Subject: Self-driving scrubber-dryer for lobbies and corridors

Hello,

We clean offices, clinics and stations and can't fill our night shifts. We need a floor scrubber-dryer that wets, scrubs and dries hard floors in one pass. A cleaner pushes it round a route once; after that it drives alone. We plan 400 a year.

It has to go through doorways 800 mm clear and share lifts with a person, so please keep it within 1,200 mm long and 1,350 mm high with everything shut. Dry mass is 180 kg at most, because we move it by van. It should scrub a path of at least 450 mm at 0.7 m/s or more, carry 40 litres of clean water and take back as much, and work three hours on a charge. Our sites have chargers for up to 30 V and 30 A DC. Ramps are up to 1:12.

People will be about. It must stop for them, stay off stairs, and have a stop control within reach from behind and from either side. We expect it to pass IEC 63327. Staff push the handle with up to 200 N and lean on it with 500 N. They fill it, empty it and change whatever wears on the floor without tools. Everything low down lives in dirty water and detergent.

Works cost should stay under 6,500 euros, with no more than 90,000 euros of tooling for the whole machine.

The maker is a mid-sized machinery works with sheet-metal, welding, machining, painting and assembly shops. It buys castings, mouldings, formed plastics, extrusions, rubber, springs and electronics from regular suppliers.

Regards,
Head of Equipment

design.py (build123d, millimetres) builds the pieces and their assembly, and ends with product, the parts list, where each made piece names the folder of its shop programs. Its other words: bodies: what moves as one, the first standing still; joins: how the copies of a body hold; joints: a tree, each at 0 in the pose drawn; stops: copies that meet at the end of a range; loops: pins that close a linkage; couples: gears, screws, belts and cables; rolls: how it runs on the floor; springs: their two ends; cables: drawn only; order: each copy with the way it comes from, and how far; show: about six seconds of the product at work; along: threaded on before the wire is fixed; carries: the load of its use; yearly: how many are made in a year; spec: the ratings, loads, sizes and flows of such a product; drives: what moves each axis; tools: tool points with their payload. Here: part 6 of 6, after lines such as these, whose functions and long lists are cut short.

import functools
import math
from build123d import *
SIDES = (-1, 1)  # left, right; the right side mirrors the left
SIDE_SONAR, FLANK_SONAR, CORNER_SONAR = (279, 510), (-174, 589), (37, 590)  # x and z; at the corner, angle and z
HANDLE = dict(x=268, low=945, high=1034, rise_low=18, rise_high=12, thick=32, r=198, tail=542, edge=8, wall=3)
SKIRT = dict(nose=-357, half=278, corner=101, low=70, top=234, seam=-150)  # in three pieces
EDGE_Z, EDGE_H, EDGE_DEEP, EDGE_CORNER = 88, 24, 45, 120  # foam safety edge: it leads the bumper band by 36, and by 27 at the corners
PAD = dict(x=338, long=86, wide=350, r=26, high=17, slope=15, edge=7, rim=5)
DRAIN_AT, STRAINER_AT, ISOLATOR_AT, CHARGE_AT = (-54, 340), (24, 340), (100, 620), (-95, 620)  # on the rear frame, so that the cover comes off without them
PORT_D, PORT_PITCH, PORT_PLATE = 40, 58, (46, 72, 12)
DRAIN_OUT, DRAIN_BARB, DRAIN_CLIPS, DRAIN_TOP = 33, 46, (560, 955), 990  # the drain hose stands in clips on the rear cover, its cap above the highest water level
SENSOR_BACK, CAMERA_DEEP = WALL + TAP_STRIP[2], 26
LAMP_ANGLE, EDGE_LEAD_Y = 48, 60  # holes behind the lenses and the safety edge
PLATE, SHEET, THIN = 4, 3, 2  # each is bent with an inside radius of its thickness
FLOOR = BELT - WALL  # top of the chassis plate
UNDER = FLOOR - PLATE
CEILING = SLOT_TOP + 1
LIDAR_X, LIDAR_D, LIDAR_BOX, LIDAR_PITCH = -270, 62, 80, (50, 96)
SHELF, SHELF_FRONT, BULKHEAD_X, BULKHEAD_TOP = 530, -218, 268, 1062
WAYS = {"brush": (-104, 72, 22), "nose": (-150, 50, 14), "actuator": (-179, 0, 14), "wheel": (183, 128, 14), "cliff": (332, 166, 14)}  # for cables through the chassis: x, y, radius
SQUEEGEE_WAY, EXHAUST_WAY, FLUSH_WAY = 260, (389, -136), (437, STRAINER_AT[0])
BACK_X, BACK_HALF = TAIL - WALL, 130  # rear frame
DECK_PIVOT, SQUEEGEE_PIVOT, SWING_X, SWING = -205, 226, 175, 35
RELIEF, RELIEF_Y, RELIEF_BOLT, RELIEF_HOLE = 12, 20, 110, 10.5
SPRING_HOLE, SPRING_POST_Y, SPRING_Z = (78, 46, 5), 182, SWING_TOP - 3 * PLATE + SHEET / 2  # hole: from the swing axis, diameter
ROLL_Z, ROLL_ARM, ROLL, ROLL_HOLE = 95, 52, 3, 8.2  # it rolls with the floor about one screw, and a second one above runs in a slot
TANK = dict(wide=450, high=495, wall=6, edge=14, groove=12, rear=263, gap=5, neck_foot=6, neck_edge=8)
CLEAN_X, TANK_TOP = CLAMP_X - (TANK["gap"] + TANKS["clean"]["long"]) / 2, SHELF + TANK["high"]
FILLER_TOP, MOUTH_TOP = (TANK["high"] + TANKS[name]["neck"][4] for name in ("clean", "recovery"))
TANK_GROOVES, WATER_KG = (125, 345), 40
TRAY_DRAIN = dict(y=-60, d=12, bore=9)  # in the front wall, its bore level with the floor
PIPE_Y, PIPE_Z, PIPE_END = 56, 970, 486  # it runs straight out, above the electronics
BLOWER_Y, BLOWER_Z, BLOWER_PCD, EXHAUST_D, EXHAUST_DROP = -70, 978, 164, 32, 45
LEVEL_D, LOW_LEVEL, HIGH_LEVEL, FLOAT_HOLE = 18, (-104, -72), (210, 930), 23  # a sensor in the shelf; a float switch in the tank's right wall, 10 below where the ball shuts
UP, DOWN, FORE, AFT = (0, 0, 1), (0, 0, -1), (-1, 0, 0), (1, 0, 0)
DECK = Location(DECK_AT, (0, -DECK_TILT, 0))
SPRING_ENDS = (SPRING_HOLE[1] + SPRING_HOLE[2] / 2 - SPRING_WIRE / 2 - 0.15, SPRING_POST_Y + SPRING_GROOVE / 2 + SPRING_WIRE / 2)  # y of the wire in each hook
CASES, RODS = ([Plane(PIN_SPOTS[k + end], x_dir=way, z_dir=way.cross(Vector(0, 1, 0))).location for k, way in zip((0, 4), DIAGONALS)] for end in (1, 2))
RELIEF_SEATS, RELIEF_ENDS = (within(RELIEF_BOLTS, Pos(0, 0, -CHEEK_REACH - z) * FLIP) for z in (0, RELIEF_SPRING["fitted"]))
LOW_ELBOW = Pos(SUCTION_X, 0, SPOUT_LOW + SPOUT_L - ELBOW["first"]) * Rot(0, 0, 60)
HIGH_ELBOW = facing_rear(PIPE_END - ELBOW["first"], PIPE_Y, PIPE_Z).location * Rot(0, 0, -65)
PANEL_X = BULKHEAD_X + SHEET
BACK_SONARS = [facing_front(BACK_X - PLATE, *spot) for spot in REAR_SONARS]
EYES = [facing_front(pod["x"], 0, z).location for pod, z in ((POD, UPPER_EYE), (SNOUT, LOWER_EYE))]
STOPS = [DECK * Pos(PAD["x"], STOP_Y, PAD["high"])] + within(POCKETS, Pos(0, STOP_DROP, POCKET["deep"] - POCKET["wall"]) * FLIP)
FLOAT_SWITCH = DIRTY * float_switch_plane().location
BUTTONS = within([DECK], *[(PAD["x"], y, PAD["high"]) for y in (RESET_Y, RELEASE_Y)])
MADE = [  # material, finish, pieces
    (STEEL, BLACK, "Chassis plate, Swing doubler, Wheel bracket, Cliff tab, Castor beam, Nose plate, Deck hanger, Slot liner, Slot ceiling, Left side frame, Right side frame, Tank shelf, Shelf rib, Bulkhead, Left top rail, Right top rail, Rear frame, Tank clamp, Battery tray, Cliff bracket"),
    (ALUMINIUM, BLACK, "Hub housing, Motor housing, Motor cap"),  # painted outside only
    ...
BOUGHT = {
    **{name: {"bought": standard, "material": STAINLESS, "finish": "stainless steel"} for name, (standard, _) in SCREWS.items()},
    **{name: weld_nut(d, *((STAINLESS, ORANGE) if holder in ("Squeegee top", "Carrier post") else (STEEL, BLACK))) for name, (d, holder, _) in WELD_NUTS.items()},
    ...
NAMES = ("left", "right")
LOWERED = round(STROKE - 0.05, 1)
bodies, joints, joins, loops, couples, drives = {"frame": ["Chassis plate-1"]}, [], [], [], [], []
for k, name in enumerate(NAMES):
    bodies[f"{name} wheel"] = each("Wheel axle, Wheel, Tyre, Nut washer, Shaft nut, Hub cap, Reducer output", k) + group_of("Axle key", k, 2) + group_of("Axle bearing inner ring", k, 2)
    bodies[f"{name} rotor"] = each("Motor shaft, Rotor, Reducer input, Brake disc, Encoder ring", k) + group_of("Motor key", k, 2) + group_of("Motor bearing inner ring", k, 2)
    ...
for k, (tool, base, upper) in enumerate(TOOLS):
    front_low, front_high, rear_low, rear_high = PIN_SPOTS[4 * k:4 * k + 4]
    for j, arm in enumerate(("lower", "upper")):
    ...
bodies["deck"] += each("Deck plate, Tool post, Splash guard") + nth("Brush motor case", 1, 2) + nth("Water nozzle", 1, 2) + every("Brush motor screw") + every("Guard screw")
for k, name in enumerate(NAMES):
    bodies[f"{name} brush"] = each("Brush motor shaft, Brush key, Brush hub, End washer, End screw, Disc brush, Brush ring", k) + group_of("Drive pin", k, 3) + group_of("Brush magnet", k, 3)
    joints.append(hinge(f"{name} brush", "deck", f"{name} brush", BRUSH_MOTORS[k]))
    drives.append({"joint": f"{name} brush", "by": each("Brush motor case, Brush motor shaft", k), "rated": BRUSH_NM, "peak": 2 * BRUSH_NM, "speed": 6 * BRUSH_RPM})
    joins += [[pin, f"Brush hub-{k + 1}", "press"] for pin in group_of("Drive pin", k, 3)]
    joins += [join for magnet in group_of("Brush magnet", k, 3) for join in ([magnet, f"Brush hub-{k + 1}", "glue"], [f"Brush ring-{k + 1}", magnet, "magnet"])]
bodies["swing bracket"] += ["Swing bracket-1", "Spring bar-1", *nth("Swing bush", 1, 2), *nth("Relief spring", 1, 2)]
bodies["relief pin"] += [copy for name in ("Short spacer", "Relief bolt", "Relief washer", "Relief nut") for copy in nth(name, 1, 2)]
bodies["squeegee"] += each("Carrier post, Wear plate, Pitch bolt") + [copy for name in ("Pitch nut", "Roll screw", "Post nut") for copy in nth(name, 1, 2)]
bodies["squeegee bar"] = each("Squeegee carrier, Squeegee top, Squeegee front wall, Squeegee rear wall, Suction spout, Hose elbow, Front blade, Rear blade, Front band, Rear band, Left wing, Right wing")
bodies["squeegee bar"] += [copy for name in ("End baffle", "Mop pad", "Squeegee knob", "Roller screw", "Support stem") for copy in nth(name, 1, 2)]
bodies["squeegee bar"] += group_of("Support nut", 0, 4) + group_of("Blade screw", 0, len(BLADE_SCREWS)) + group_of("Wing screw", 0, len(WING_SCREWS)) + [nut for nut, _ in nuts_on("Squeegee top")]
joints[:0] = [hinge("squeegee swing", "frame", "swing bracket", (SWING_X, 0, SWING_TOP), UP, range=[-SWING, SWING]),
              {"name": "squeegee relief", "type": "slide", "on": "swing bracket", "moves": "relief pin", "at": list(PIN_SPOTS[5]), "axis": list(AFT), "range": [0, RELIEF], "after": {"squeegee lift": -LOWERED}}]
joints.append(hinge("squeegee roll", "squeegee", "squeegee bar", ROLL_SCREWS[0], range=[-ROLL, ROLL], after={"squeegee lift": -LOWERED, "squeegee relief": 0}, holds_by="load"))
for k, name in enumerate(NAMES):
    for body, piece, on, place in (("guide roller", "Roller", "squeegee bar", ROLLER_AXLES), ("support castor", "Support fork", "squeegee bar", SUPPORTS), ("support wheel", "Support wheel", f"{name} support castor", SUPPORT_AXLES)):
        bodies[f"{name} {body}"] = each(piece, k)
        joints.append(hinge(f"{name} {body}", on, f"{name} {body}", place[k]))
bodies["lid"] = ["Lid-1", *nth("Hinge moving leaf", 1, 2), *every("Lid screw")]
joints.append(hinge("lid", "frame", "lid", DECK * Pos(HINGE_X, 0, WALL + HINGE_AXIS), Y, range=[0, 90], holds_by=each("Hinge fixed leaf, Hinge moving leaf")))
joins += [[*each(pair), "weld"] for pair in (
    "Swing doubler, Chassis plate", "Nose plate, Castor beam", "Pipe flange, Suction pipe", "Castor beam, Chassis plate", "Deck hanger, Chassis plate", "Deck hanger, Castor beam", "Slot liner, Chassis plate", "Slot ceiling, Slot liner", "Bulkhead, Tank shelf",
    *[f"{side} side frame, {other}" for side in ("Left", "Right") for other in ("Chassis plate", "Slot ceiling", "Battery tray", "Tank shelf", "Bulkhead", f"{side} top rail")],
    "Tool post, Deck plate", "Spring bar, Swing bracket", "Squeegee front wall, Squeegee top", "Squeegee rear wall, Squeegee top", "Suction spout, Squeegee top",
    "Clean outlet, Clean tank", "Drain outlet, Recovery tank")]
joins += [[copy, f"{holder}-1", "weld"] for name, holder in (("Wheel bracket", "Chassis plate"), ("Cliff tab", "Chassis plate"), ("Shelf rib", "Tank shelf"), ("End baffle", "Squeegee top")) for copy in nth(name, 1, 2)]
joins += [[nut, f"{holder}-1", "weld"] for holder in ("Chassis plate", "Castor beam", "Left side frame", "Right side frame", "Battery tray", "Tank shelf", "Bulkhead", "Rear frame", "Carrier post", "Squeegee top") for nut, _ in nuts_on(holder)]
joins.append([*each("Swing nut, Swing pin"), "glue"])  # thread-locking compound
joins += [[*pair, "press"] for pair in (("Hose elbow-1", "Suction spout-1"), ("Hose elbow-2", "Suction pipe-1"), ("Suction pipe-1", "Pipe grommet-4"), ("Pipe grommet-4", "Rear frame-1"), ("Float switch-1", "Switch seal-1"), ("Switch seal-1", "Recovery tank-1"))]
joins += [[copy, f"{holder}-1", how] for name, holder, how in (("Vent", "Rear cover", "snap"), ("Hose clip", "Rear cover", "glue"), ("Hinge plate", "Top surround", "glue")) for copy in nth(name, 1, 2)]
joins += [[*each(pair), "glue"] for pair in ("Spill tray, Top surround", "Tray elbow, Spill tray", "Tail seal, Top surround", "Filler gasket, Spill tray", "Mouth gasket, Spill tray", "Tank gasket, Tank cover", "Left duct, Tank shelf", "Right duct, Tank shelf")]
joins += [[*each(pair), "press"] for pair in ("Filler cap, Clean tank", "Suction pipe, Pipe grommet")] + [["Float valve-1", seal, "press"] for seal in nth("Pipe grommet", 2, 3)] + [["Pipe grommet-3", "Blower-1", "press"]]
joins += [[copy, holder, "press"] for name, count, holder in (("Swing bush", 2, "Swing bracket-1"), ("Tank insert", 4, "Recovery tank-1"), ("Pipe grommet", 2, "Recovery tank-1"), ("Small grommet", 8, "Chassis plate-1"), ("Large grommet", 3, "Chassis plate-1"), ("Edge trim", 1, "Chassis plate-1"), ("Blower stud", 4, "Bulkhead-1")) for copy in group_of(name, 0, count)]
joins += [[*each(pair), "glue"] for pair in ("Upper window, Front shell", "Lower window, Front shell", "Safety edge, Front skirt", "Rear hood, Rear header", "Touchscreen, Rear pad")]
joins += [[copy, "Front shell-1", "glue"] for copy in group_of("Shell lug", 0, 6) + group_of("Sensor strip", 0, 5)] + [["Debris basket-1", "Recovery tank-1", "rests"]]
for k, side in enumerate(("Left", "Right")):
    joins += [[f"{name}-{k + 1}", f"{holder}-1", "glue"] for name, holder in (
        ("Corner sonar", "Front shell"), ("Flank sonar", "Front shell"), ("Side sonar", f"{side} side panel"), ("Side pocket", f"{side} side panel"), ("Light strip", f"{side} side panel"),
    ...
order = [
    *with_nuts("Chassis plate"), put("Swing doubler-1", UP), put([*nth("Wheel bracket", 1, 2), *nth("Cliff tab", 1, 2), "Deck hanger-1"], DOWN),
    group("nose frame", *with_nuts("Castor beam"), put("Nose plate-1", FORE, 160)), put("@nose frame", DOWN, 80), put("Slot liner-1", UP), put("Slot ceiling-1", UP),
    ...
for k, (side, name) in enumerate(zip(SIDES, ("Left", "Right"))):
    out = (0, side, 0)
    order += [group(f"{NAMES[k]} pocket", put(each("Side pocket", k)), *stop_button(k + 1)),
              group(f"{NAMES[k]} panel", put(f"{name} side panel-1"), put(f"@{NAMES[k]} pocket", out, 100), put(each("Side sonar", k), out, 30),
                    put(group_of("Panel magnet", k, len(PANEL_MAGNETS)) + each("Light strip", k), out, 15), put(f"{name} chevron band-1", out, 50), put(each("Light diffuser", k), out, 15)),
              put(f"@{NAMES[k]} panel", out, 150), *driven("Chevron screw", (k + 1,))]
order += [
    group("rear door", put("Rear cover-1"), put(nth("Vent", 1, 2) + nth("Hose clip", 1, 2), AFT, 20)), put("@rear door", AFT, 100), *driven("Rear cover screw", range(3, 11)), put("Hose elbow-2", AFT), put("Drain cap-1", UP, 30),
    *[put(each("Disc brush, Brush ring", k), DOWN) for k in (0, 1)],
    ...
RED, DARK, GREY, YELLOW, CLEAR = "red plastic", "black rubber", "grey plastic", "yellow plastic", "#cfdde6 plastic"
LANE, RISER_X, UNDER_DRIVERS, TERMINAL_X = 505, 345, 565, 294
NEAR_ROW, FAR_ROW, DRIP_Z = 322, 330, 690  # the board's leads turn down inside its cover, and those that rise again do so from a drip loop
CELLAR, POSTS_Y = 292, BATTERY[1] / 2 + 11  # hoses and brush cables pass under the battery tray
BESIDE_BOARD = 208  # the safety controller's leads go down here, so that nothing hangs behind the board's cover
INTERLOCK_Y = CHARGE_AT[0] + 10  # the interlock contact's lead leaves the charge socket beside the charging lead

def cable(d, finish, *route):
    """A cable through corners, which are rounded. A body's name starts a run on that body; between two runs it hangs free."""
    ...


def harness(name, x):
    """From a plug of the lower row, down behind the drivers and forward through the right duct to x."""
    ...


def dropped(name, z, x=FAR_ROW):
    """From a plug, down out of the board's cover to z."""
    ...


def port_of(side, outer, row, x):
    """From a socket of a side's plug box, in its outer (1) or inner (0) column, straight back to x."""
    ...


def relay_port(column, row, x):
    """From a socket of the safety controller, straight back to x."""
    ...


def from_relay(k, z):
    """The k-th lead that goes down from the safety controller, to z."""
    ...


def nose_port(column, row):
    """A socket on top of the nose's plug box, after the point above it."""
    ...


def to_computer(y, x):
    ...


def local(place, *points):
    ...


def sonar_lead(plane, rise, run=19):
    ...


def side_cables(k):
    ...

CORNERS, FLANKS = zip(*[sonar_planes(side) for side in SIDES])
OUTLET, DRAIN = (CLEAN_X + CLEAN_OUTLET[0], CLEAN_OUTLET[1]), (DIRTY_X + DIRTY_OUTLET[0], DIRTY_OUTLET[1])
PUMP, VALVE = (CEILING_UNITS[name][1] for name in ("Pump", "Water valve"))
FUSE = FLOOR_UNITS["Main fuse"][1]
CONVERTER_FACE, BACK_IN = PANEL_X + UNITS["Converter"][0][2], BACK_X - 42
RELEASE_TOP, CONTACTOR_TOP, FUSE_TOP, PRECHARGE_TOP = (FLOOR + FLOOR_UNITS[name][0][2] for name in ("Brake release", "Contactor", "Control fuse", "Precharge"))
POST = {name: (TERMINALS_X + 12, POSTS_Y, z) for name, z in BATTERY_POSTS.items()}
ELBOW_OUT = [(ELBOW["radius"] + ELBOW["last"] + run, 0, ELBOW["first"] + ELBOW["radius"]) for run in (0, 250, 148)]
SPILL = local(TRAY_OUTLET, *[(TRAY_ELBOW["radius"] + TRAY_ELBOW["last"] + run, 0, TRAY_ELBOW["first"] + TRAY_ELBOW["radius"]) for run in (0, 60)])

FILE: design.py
# Supply rails
#   battery, 25.6 V, 100 A at most: 80 A fuse, isolator; 16 mm2. The charge socket has a lead of its own to the battery's protection board.
#   drives, 25.6 V, 35 A at work and 100 A for a moment: behind the contactor; 16 mm2 to the motor driver and on to the wheel driver.
#   For a second before the contactor closes, the precharge unit fills both drivers' capacitors from the control fuse, with 2.6 A at most.
#   control, 25.6 V, 8 A: from the contactor's live side through a 10 A fuse to the converter; from its outlets, plus and minus each, to the controller board,
#   the safety controller (which feeds the scanner, the front cliff sensors, the rear sonars and the drivers' logic) and the brake release unit; 1.5 mm2.
#   brake release, 24 V, 0.75 A for an hour: from that unit's own buffer battery, so also with the main battery flat or isolated.
#   12 V, 8 A: converter to computer, which feeds the cameras and screen (5 V, USB).
#   5 V 1 A and 3.3 V 0.1 A: made on the controller board.
# Loads
#   wheel motors (12 A, 25 A peak), with their brakes, Hall sensors and encoders: wheel driver, one hybrid cable each, 3 x 2.5 mm2 and 12 signal cores, 30 A plugs.
#   brush motors (9 A each) and blower (17 A, its fan on its own shaft): motor driver, 3 x 2.5 mm2.
#   actuators (1 A each): H-bridges on the controller board, fed through a contact of the safety controller; pump, valve, light strips and lamps: its low-side switches; two cores each.
#   rear cliff sensors, level sensor and float switch: inputs of the controller board, three cores each; front and side sonars: one RS485 chain from it through the plug boxes, four cores.
#   computer, controller board and both drivers share a CAN bus; the scanner's ranges reach the computer by Ethernet.
# Plugs of the controller board: only sockets with the same pin-out take the same plug, and each bus socket has a TVS array beside it.
#   supply JST VH 2, the lifts' contact VH 3, actuators Micro-Fit 2, switched loads XH 2, sensors XH 3, RS485 XH 4, CAN PH 3.
# Stops: the safety controller (the piece "Safety relay") has two channels to each driver's safe torque off. In the wheel driver they also break both brake coils,
# so the brakes close within 0.1 s whatever voltage the rolling motors keep on its link, and no software takes part.
#   emergency stop, latching: three stop buttons in series and the safety edge, two channels each. Torque off, brakes on, the lifts' contact and the contactor open.
#   Only the reset button ends it, and only if the contactor's mirror contact shows that it has opened.
#   protective stop, self-clearing: torque off and brakes on, but the contactor stays closed; 2 s after the way is free, the robot goes on, and the computer is told of both.
#   Going ahead, the scanner's protective field and the front cliff sensors cause it; going back, at 0.2 m/s, the rear sonars, 375 before the squeegee would touch.
#   The wheel driver's safe speed and direction signals choose the field and the sensors, so the robot can back away from a drop.
#   In the scanner's warning field it creeps at 0.1 m/s: 10 to trip the safety edge, 10 in 0.1 s and 2.3 of braking are less than the edge's 27 at the corners.
#   charging: a plug in the charge socket opens its interlock contact, which keeps the emergency stop on, so the robot can't drive off with the charger's lead.
#   release button: while it is held, its NC contact keeps the emergency stop on and its NO contact lifts both brakes, so that the robot can be pushed.
cables = [
    cable(8, RED, POST["plus"], (FUSE[0] - 22, 214, POST["plus"][2]), (FUSE[0] - 22, FUSE[1], FLOOR + 32)),  # battery to fuse
    cable(8, RED, (FUSE[0] + 22, FUSE[1], FLOOR + 32), (FUSE[0] + 22, FUSE[1], 380), (398, 109, 470), (398, 109, ISOLATOR_AT[1]), (BACK_X - 36, 109, ISOLATOR_AT[1])),  # fuse to isolator
    cable(8, RED, (BACK_X - 36, 91, ISOLATOR_AT[1]), (398, 91, ISOLATOR_AT[1]), (398, 91, 420), (357, 108, 365), (357, 108, CONTACTOR_TOP)),  # isolator to contactor
    cable(8, RED, (331, 112, CONTACTOR_TOP), (331, 112, 370), (TERMINAL_X, 100, 440), (TERMINAL_X, 100, UNDER_DRIVERS)),  # contactor to motor driver
    *[cable(d, finish, (TERMINAL_X, 18, z), (TERMINAL_X, -18, z)) for d, finish, z in ((8, RED, 578), (8, DARK, 592), (4, GREY, 645))],  # plus, minus and CAN between the drivers
    cable(8, DARK, POST["minus"], (250, POSTS_Y, POST["minus"][2]), (270, 100, 425), (TERMINAL_X, 76, 480), (TERMINAL_X, 76, UNDER_DRIVERS)),  # return
    cable(9, DARK, POST["charge"], (343, 215, POST["charge"][2]), (343, 60, 480), (395, CHARGE_AT[0], 490), (395, *CHARGE_AT), (BACK_X - 28, *CHARGE_AT)),  # charging
    cable(4, RED, (345, 99, CONTACTOR_TOP), (345, 99, 340), (330, 68, 340), (330, 68, FUSE_TOP)),  # contactor's live side to the control fuse
    cable(4, RED, (306, 64, FUSE_TOP), (306, 64, 360), (335, 40, 385), (322, -198, 410), (328, -198, 872), (CONVERTER_FACE, -198, 872)),  # converter, plus
    cable(3, RED, (306, 73, FUSE_TOP), (306, 73, 305), (376, 76, 305), (376, 76, PRECHARGE_TOP)),  # control fuse to precharge unit
    cable(3, RED, (388, 62, PRECHARGE_TOP), (388, 62, 352), (316, 84, 352), (316, 124, 345), (327, 124, 334), (327, 124, CONTACTOR_TOP)),  # and on to the contactor's load side
    cable(4, DARK, (CONVERTER_FACE, -190, 872), (328, -190, 872), (328, -190, 578), (TERMINAL_X, -184, 578), (TERMINAL_X, -158, 578)),  # converter, minus
    cable(5, DARK, *relay_port(0, 2, 344), (344, 110, 915), (344, 30, 884), (344, -168, 884), (CONVERTER_FACE, -168, 884)),  # converter to safety controller, two cores
    cable(5, DARK, (290, -174, 865), (290, -174, 830)),  # converter to computer
    cable(5, DARK, (CONVERTER_FACE, -188, 884), (354, -188, 884), (354, -188, 672), (350, 30, 672), *dropped("supply", 672)[::-1]),  # converter to controller board, two cores
    cable(4, DARK, (CONVERTER_FACE, -199, 884), (338, -199, 884), (338, -220, 800), (338, -220, RELEASE_TOP)),  # converter to brake release unit, two cores
    cable(4, RED, (315, -195, RELEASE_TOP), (315, -195, 370), (312, -100, 430), (TERMINAL_X, -100, 530), (TERMINAL_X, -100, UNDER_DRIVERS)),  # brake release unit to both brakes, at the wheel driver
    cable(4, GREY, *dropped("computer", DRIP_Z), (FAR_ROW + 8, -12, DRIP_Z), (FAR_ROW + 8, -40, 740), (PANEL_X + 50, -40, 740)),
    cable(4, GREY, *dropped("drivers", 665, 305)),
    cable(4, YELLOW, *from_relay(0, DRIP_Z), *dropped("relay", DRIP_Z)[::-1]),  # the safety controller's contact for the actuators
    cable(4, YELLOW, *from_relay(1, 650), (349, 142, 650), (PANEL_X + 44, 142, 650)),  # motor driver: safe torque off
    cable(4, YELLOW, *from_relay(2, 642), (372, -30, 634), (345, -30, 645), (PANEL_X + 34, -30, 645)),  # wheel driver: safe torque off and brake control, speed and direction
    *[cable(4, YELLOW, *from_relay(k, 560), (x, 137, 440), (x, 137, CONTACTOR_TOP)) for k, x in ((3, 343), (4, 355))],  # contactor: its coil and its mirror contact, two cores each
    cable(4, YELLOW, *from_relay(5, 560), (412, 140, 480), (412, 72, 400), (400, 68, 340), (400, 68, PRECHARGE_TOP)),  # precharge relay's coil, two cores
    *[cable(4, YELLOW, *from_relay(6 + k, 560), *way, *local(BACK_SONARS[k], (0, 0, 54), (0, 0, 34))) for k, way in enumerate(([(422, 150, 480), (424, 60, 375), (406, -111, 375)], [(415, 190, 440), (406, 125, 365)]))],  # rear sonars
    cable(4, YELLOW, *relay_port(0, 3, 353), (353, 110, 935), (353, 30, 862), (353, -112, 862), (353, -112, 820), (PANEL_X + 50, -112, 820)),  # the safety controller's state, to the computer
    cable(4, YELLOW, *relay_port(2, 4, 405), (405, BESIDE_BOARD, 935), (405, BESIDE_BOARD, 660), (405, INTERLOCK_Y, 660), (405, INTERLOCK_Y, CHARGE_AT[1]), (BACK_X - 28, INTERLOCK_Y, CHARGE_AT[1])),  # charge socket's interlock contact, two cores
    cable(5, YELLOW, *port_of(1, 0, 3, 343), *relay_port(2, 3, 343)[::-1]),  # right stop button
    cable(5, YELLOW, *relay_port(0, 4, 344), (344, 120, 955), (344, 30, 900), (344, -160, 900), *port_of(-1, 0, 3, 344)[::-1]),  # left stop button
    cable(5, YELLOW, *local(STOPS[0], (0, 10, -47), (0, 10, -70)), (343, 100, 1085), (343, 145, 1050), *relay_port(0, 5, 343)[::-1]),  # top stop button
    *[cable(3.5, YELLOW, *local(place, (0, 0, -26), (0, 0, -60)), (343, y, 1050), *relay_port(k + 1, 5, 343)[::-1]) for k, (place, y) in enumerate(zip(BUTTONS, (165, 185)))],  # reset button, and the release button's NC contact
    cable(3.5, RED, *local(BUTTONS[1], (5, 0, -26), (5, 0, -50)), (410, -150, 1080), (362, -205, 1040), (362, -205, RELEASE_TOP)),  # release button's NO contact
    cable(4, YELLOW, (SKIRT["nose"] + 1.8, EDGE_LEAD_Y, EDGE_Z), (-190, EDGE_LEAD_Y, EDGE_Z), (-190, EDGE_LEAD_Y, 215), (-152, 45, 215), (-152, 45, 345), (-225, -50, 368), *nose_port(1, 3)),  # safety edge
    cable(5, YELLOW, (LIDAR_X - 10, -LIDAR_BOX / 2, 340), (LIDAR_X - 10, -66, 340), *nose_port(0, 3)),  # the scanner's supply and safety outputs
    cable(7, YELLOW, *nose_port(1, 0)[::-1], (-205, -174, 440), (-150, -174, LANE), (RISER_X, -174, LANE), (RISER_X, -174, 780), (364, -174, 874), (364, 30, 874), (364, 120, 935), *relay_port(1, 3, 364)[::-1]),  # nose to safety controller
    cable(5, DARK, *local(DECK, (PAD["x"], -40, PAD["high"] - 16), (PAD["x"], -40, -40)), (354, -162, 1085), (356, -162, 1000), (354, -158, 820), (PANEL_X + 50, -158, 820)),  # screen
    cable(5, DARK, (LIDAR_X, -15, CEILING + 47), (LIDAR_X, -15, 380), (-240, -80, 420), (-215, -146, 470), *to_computer(-146, -170)),  # scanner
    # The front shell's leads have 150 of slack, so that it is drawn forward and then unplugged.
    cable(5, DARK, *local(EYES[1], (30, 0, -SENSOR_BACK - CAMERA_DEEP), (30, 0, -70)), (-255, 40, 480), (-240, -153, 475), *to_computer(-153, -190)),  # lower camera
    cable(5, DARK, *local(EYES[0], (30, 0, -SENSOR_BACK - CAMERA_DEEP), (30, 0, -66)), (-244, -70, 850), (-240, -100, 760), (-228, -160, 640), *to_computer(-160, -228)),  # upper camera
    cable(7, DARK, (380, BLOWER_Y, BLOWER_Z - 44), (380, BLOWER_Y, 900), (378, -108, 850), (378, -108, 690), (362, 24, 655), (PANEL_X + 44, 24, 655)),  # blower
    *side_cables(0), *side_cables(1),
    cable(4, DARK, *harness("deck actuator", -120), (WAYS["actuator"][0], 0, 470), (WAYS["actuator"][0], 0, 420), (WAYS["actuator"][0] - 12, 0, 380), (WAYS["actuator"][0] - 12, 0, 330), "deck actuator", *local(CASES[0], (22, 0, 30), (22, 0, 17))),
    cable(4, DARK, *harness("squeegee actuator", 235), (235, 37, 470), (235, 0, 470), (235, 0, 430), (254, 0, 350), "squeegee actuator", *local(CASES[1], (22, 0, 30), (22, 0, 17))),
    cable(3.5, GREY, *harness("low level", -46), (-46, 65, 462), (*LOW_LEVEL, 462), (*LOW_LEVEL, SHELF - SHEET - 34)),
    cable(3.5, GREY, *local(FLOAT_SWITCH, (-8, 0, 17), (-40, 0, 17)), (250, 248, 985), (312, 248, 985), *port_of(1, 1, 4, 312)[::-1]),  # float switch
    *[cable(4, GREY, *dropped(name, z), (x, 228, z + 10), *port_of(1, 0, row, x)[::-1]) for row, (name, x, z) in enumerate((("right strip", 312, 674), ("sonars", 322, 682), ("high level", 331, 668)))],
    cable(4, GREY, *dropped("left strip", 680), (312, -228, 680), *port_of(-1, 0, 0, 312)[::-1]),
    cable(4, GREY, *port_of(1, 0, 4, 312), (312, 228, 960), (349, 228, 1034), (349, -228, 1034), (312, -228, 960), *port_of(-1, 0, 4, 312)[::-1]),  # sonar chain, right to left
    cable(4, GREY, *nose_port(1, 1)[::-1], (-205, -162, 455), (-160, -166, LANE), (RISER_X - 6, -166, LANE), (RISER_X - 6, -166, 700), (346, -228, 760), *port_of(-1, 0, 1, 346)[::-1]),  # and on to the nose
    cable(4, DARK, *harness("pump", -70), (PUMP[0], 205, 440), (PUMP[0], 205, CEILING + SHEET + 59)),
    cable(4, DARK, *harness("valve", -190), (*VALVE, 440), (*VALVE, CEILING + SHEET + 66)),
    cable(4, GREY, *sonar_lead(FLANKS[0], -4, 14.5), (-222, -226, 560), (-246, -186, 420), *nose_port(0, 0)),
    *[cable(4, GREY, *sonar_lead(FLANKS[k], 4, 14.5), (-218, side * 228, FLANK_SONAR[1] + 20), *sonar_lead(CORNERS[k], 4)[::-1]) for k, side in enumerate(SIDES)],
    cable(4, GREY, *sonar_lead(CORNERS[0], -4), *sonar_lead(CORNERS[1], -4)[::-1]),
    cable(18, CLEAR, (*OUTLET, SHELF - 26), (*OUTLET, 445), (-120, -24, 405), (-120, -24, CELLAR), (290, -24, CELLAR), (370, STRAINER_AT[0] - 9, STRAINER_AT[1]), (BACK_IN, STRAINER_AT[0] - 9, STRAINER_AT[1])),  # clean tank to strainer, 13 mm bore
    cable(12, CLEAR, (BACK_IN, STRAINER_AT[0] + 11, STRAINER_AT[1]), (360, STRAINER_AT[0] + 11, STRAINER_AT[1]), (290, 30, CELLAR), (-50, 30, CELLAR), (PUMP[0] + 4, 25, 350), (PUMP[0] + 4, PUMP[1] - 60, 350)),  # on to the pump, 8 mm bore
    cable(12, CLEAR, (PUMP[0] - 30, VALVE[1], 334), (VALVE[0] + 18, VALVE[1], 334)),
    cable(18, CLEAR, (*FLUSH_WAY, STRAINER_AT[1] - PORT_D / 2), (*FLUSH_WAY, UNDER - 2)),  # the strainer's cock empties the clean tank onto a floor drain
    cable(12, CLEAR, *SPILL, (SHELF_FRONT - 12, TRAY_DRAIN["y"], 490), (-153, -48, 400), (-153, -48, 230), (-182, -64, 170), (-182, -64, 110)),  # spill tray to the floor
    # Suction hose, 35 mm bore and 980 long. It hangs down the rear, and its loop lies outside the bumper band; the elbows are 850 apart at most, at a swing stop.
    cable(40, DARK, *local(HIGH_ELBOW, *ELBOW_OUT[:2]), (548, 192, 420), "squeegee bar", (592, 214, 222), *local(LOW_ELBOW, *ELBOW_OUT[::-2])),
    cable(38, GREY, (*EXHAUST_WAY, BLOWER_Z - EXHAUST_DROP), (*EXHAUST_WAY, UNDER - 2)),  # the blower's exhaust, 32 mm bore
    cable(30, GREY, (*DRAIN, SHELF - 26), (*DRAIN, DRAIN_AT[1]), (320, *DRAIN_AT), (BACK_X - 46, *DRAIN_AT)),  # drain, 25 mm bore
    cable(30, GREY, *[(BACK_X + DRAIN_OUT, DRAIN_AT[0], z) for z in (DRAIN_AT[1] + DRAIN_BARB, DRAIN_TOP)]),  # outside: it is unclipped and led to a drain or bucket
]

product = {
    "name": "Autonomous floor scrubber-dryer",
    "yearly": 400,
    "pieces": {**{name: {"folder": name.lower().replace(" ", "_"), "material": material, "finish": finish} for material, finish, names in MADE for name in names.split(", ")}, **BOUGHT},
    "bodies": bodies,
    "joins": joins,
    "joints": joints,
    "loops": loops,
    "couples": couples,
    "drives": drives,
    "tools": [{"on": "Clean tank-1", "at": [CLEAN_X, 0, SHELF + TANK["high"] / 2], "payload_kg": WATER_KG}],
    "stops": [{"joint": "squeegee swing", "at": side * SWING, "between": ["Swing bracket-1", f"Swing buffer-{k + 1}"]} for k, side in enumerate(SIDES)]
             + [{"joint": "squeegee roll", "at": side * ROLL, "between": ["Squeegee carrier-1", "Roll screw-2"]} for side in SIDES]
             + [{"joint": "squeegee relief", "at": end, "between": ["Arm pin-6", "Swing bracket-1"]} for end in (0, RELIEF)],
    "springs": [{"copy": f"Centring spring-{k + 1}", **{end: [body, [SWING_X + SPRING_HOLE[0], side * y, SPRING_Z]] for end, body, y in zip(("from", "to"), ("swing bracket", "frame"), SPRING_ENDS)}} for k, side in enumerate(SIDES)]
               + [{"copy": f"Relief spring-{k + 1}", "from": ["swing bracket", list(RELIEF_SEATS[k].position)], "to": ["relief pin", list(RELIEF_ENDS[k].position)]} for k in (0, 1)],
    "rolls": {"along": list(FORE), "wheels": [[f"{name} {joint}", f"{piece}-{k + 1}"] for joint, piece in (("wheel", "Tyre"), ("castor wheel", "Castor wheel")) for k, name in enumerate(NAMES)]},
    "cables": cables,
    "order": order,
    "show": [
        {"light": True, "seconds": 0.3},
        {"move": {"deck lift": LOWERED}, "seconds": 1},
        {"move": {"roll": 500, "left brush": 1080, "right brush": -1080, "squeegee swing": 20}, "seconds": 1.6, "steady": True},
        {"move": {"roll": 1000, "left brush": 2160, "right brush": -2160, "squeegee swing": -20}, "seconds": 1.6, "steady": True},
        {"move": {"deck lift": 0, "squeegee lift": -LOWERED, "squeegee swing": 0, "squeegee relief": 0}, "seconds": 1},
        {"move": {"lid": 85}, "seconds": 1},
    ],
    "carries": [{"on": ["Tank shelf-1"], "newtons": 10 * WATER_KG}],
    "spec": {
        "grams": 140000,
        "volts": 25.6, "watts": 750, "run_hours": 3,
        "flows": [{"of": "air", "bar": 0.12, "in": [PIPE_END - 5, PIPE_Y, PIPE_Z], "out": [PANEL_X - 5, BLOWER_Y, BLOWER_Z], "bore": 15},
                  {"of": "water", "bar": 0.05, "in": [CLEAN_X, 0, SHELF + FILLER_TOP - 10], "out": [*OUTLET, SHELF - 22], "bore": 4}],
        "loads": [{"on": "Handle-1", "newtons": newtons, "way": list(way), "at": [HANDLE["tail"], 0, 1060]} for newtons, way in ((200, FORE), (500, DOWN))],
    },
}
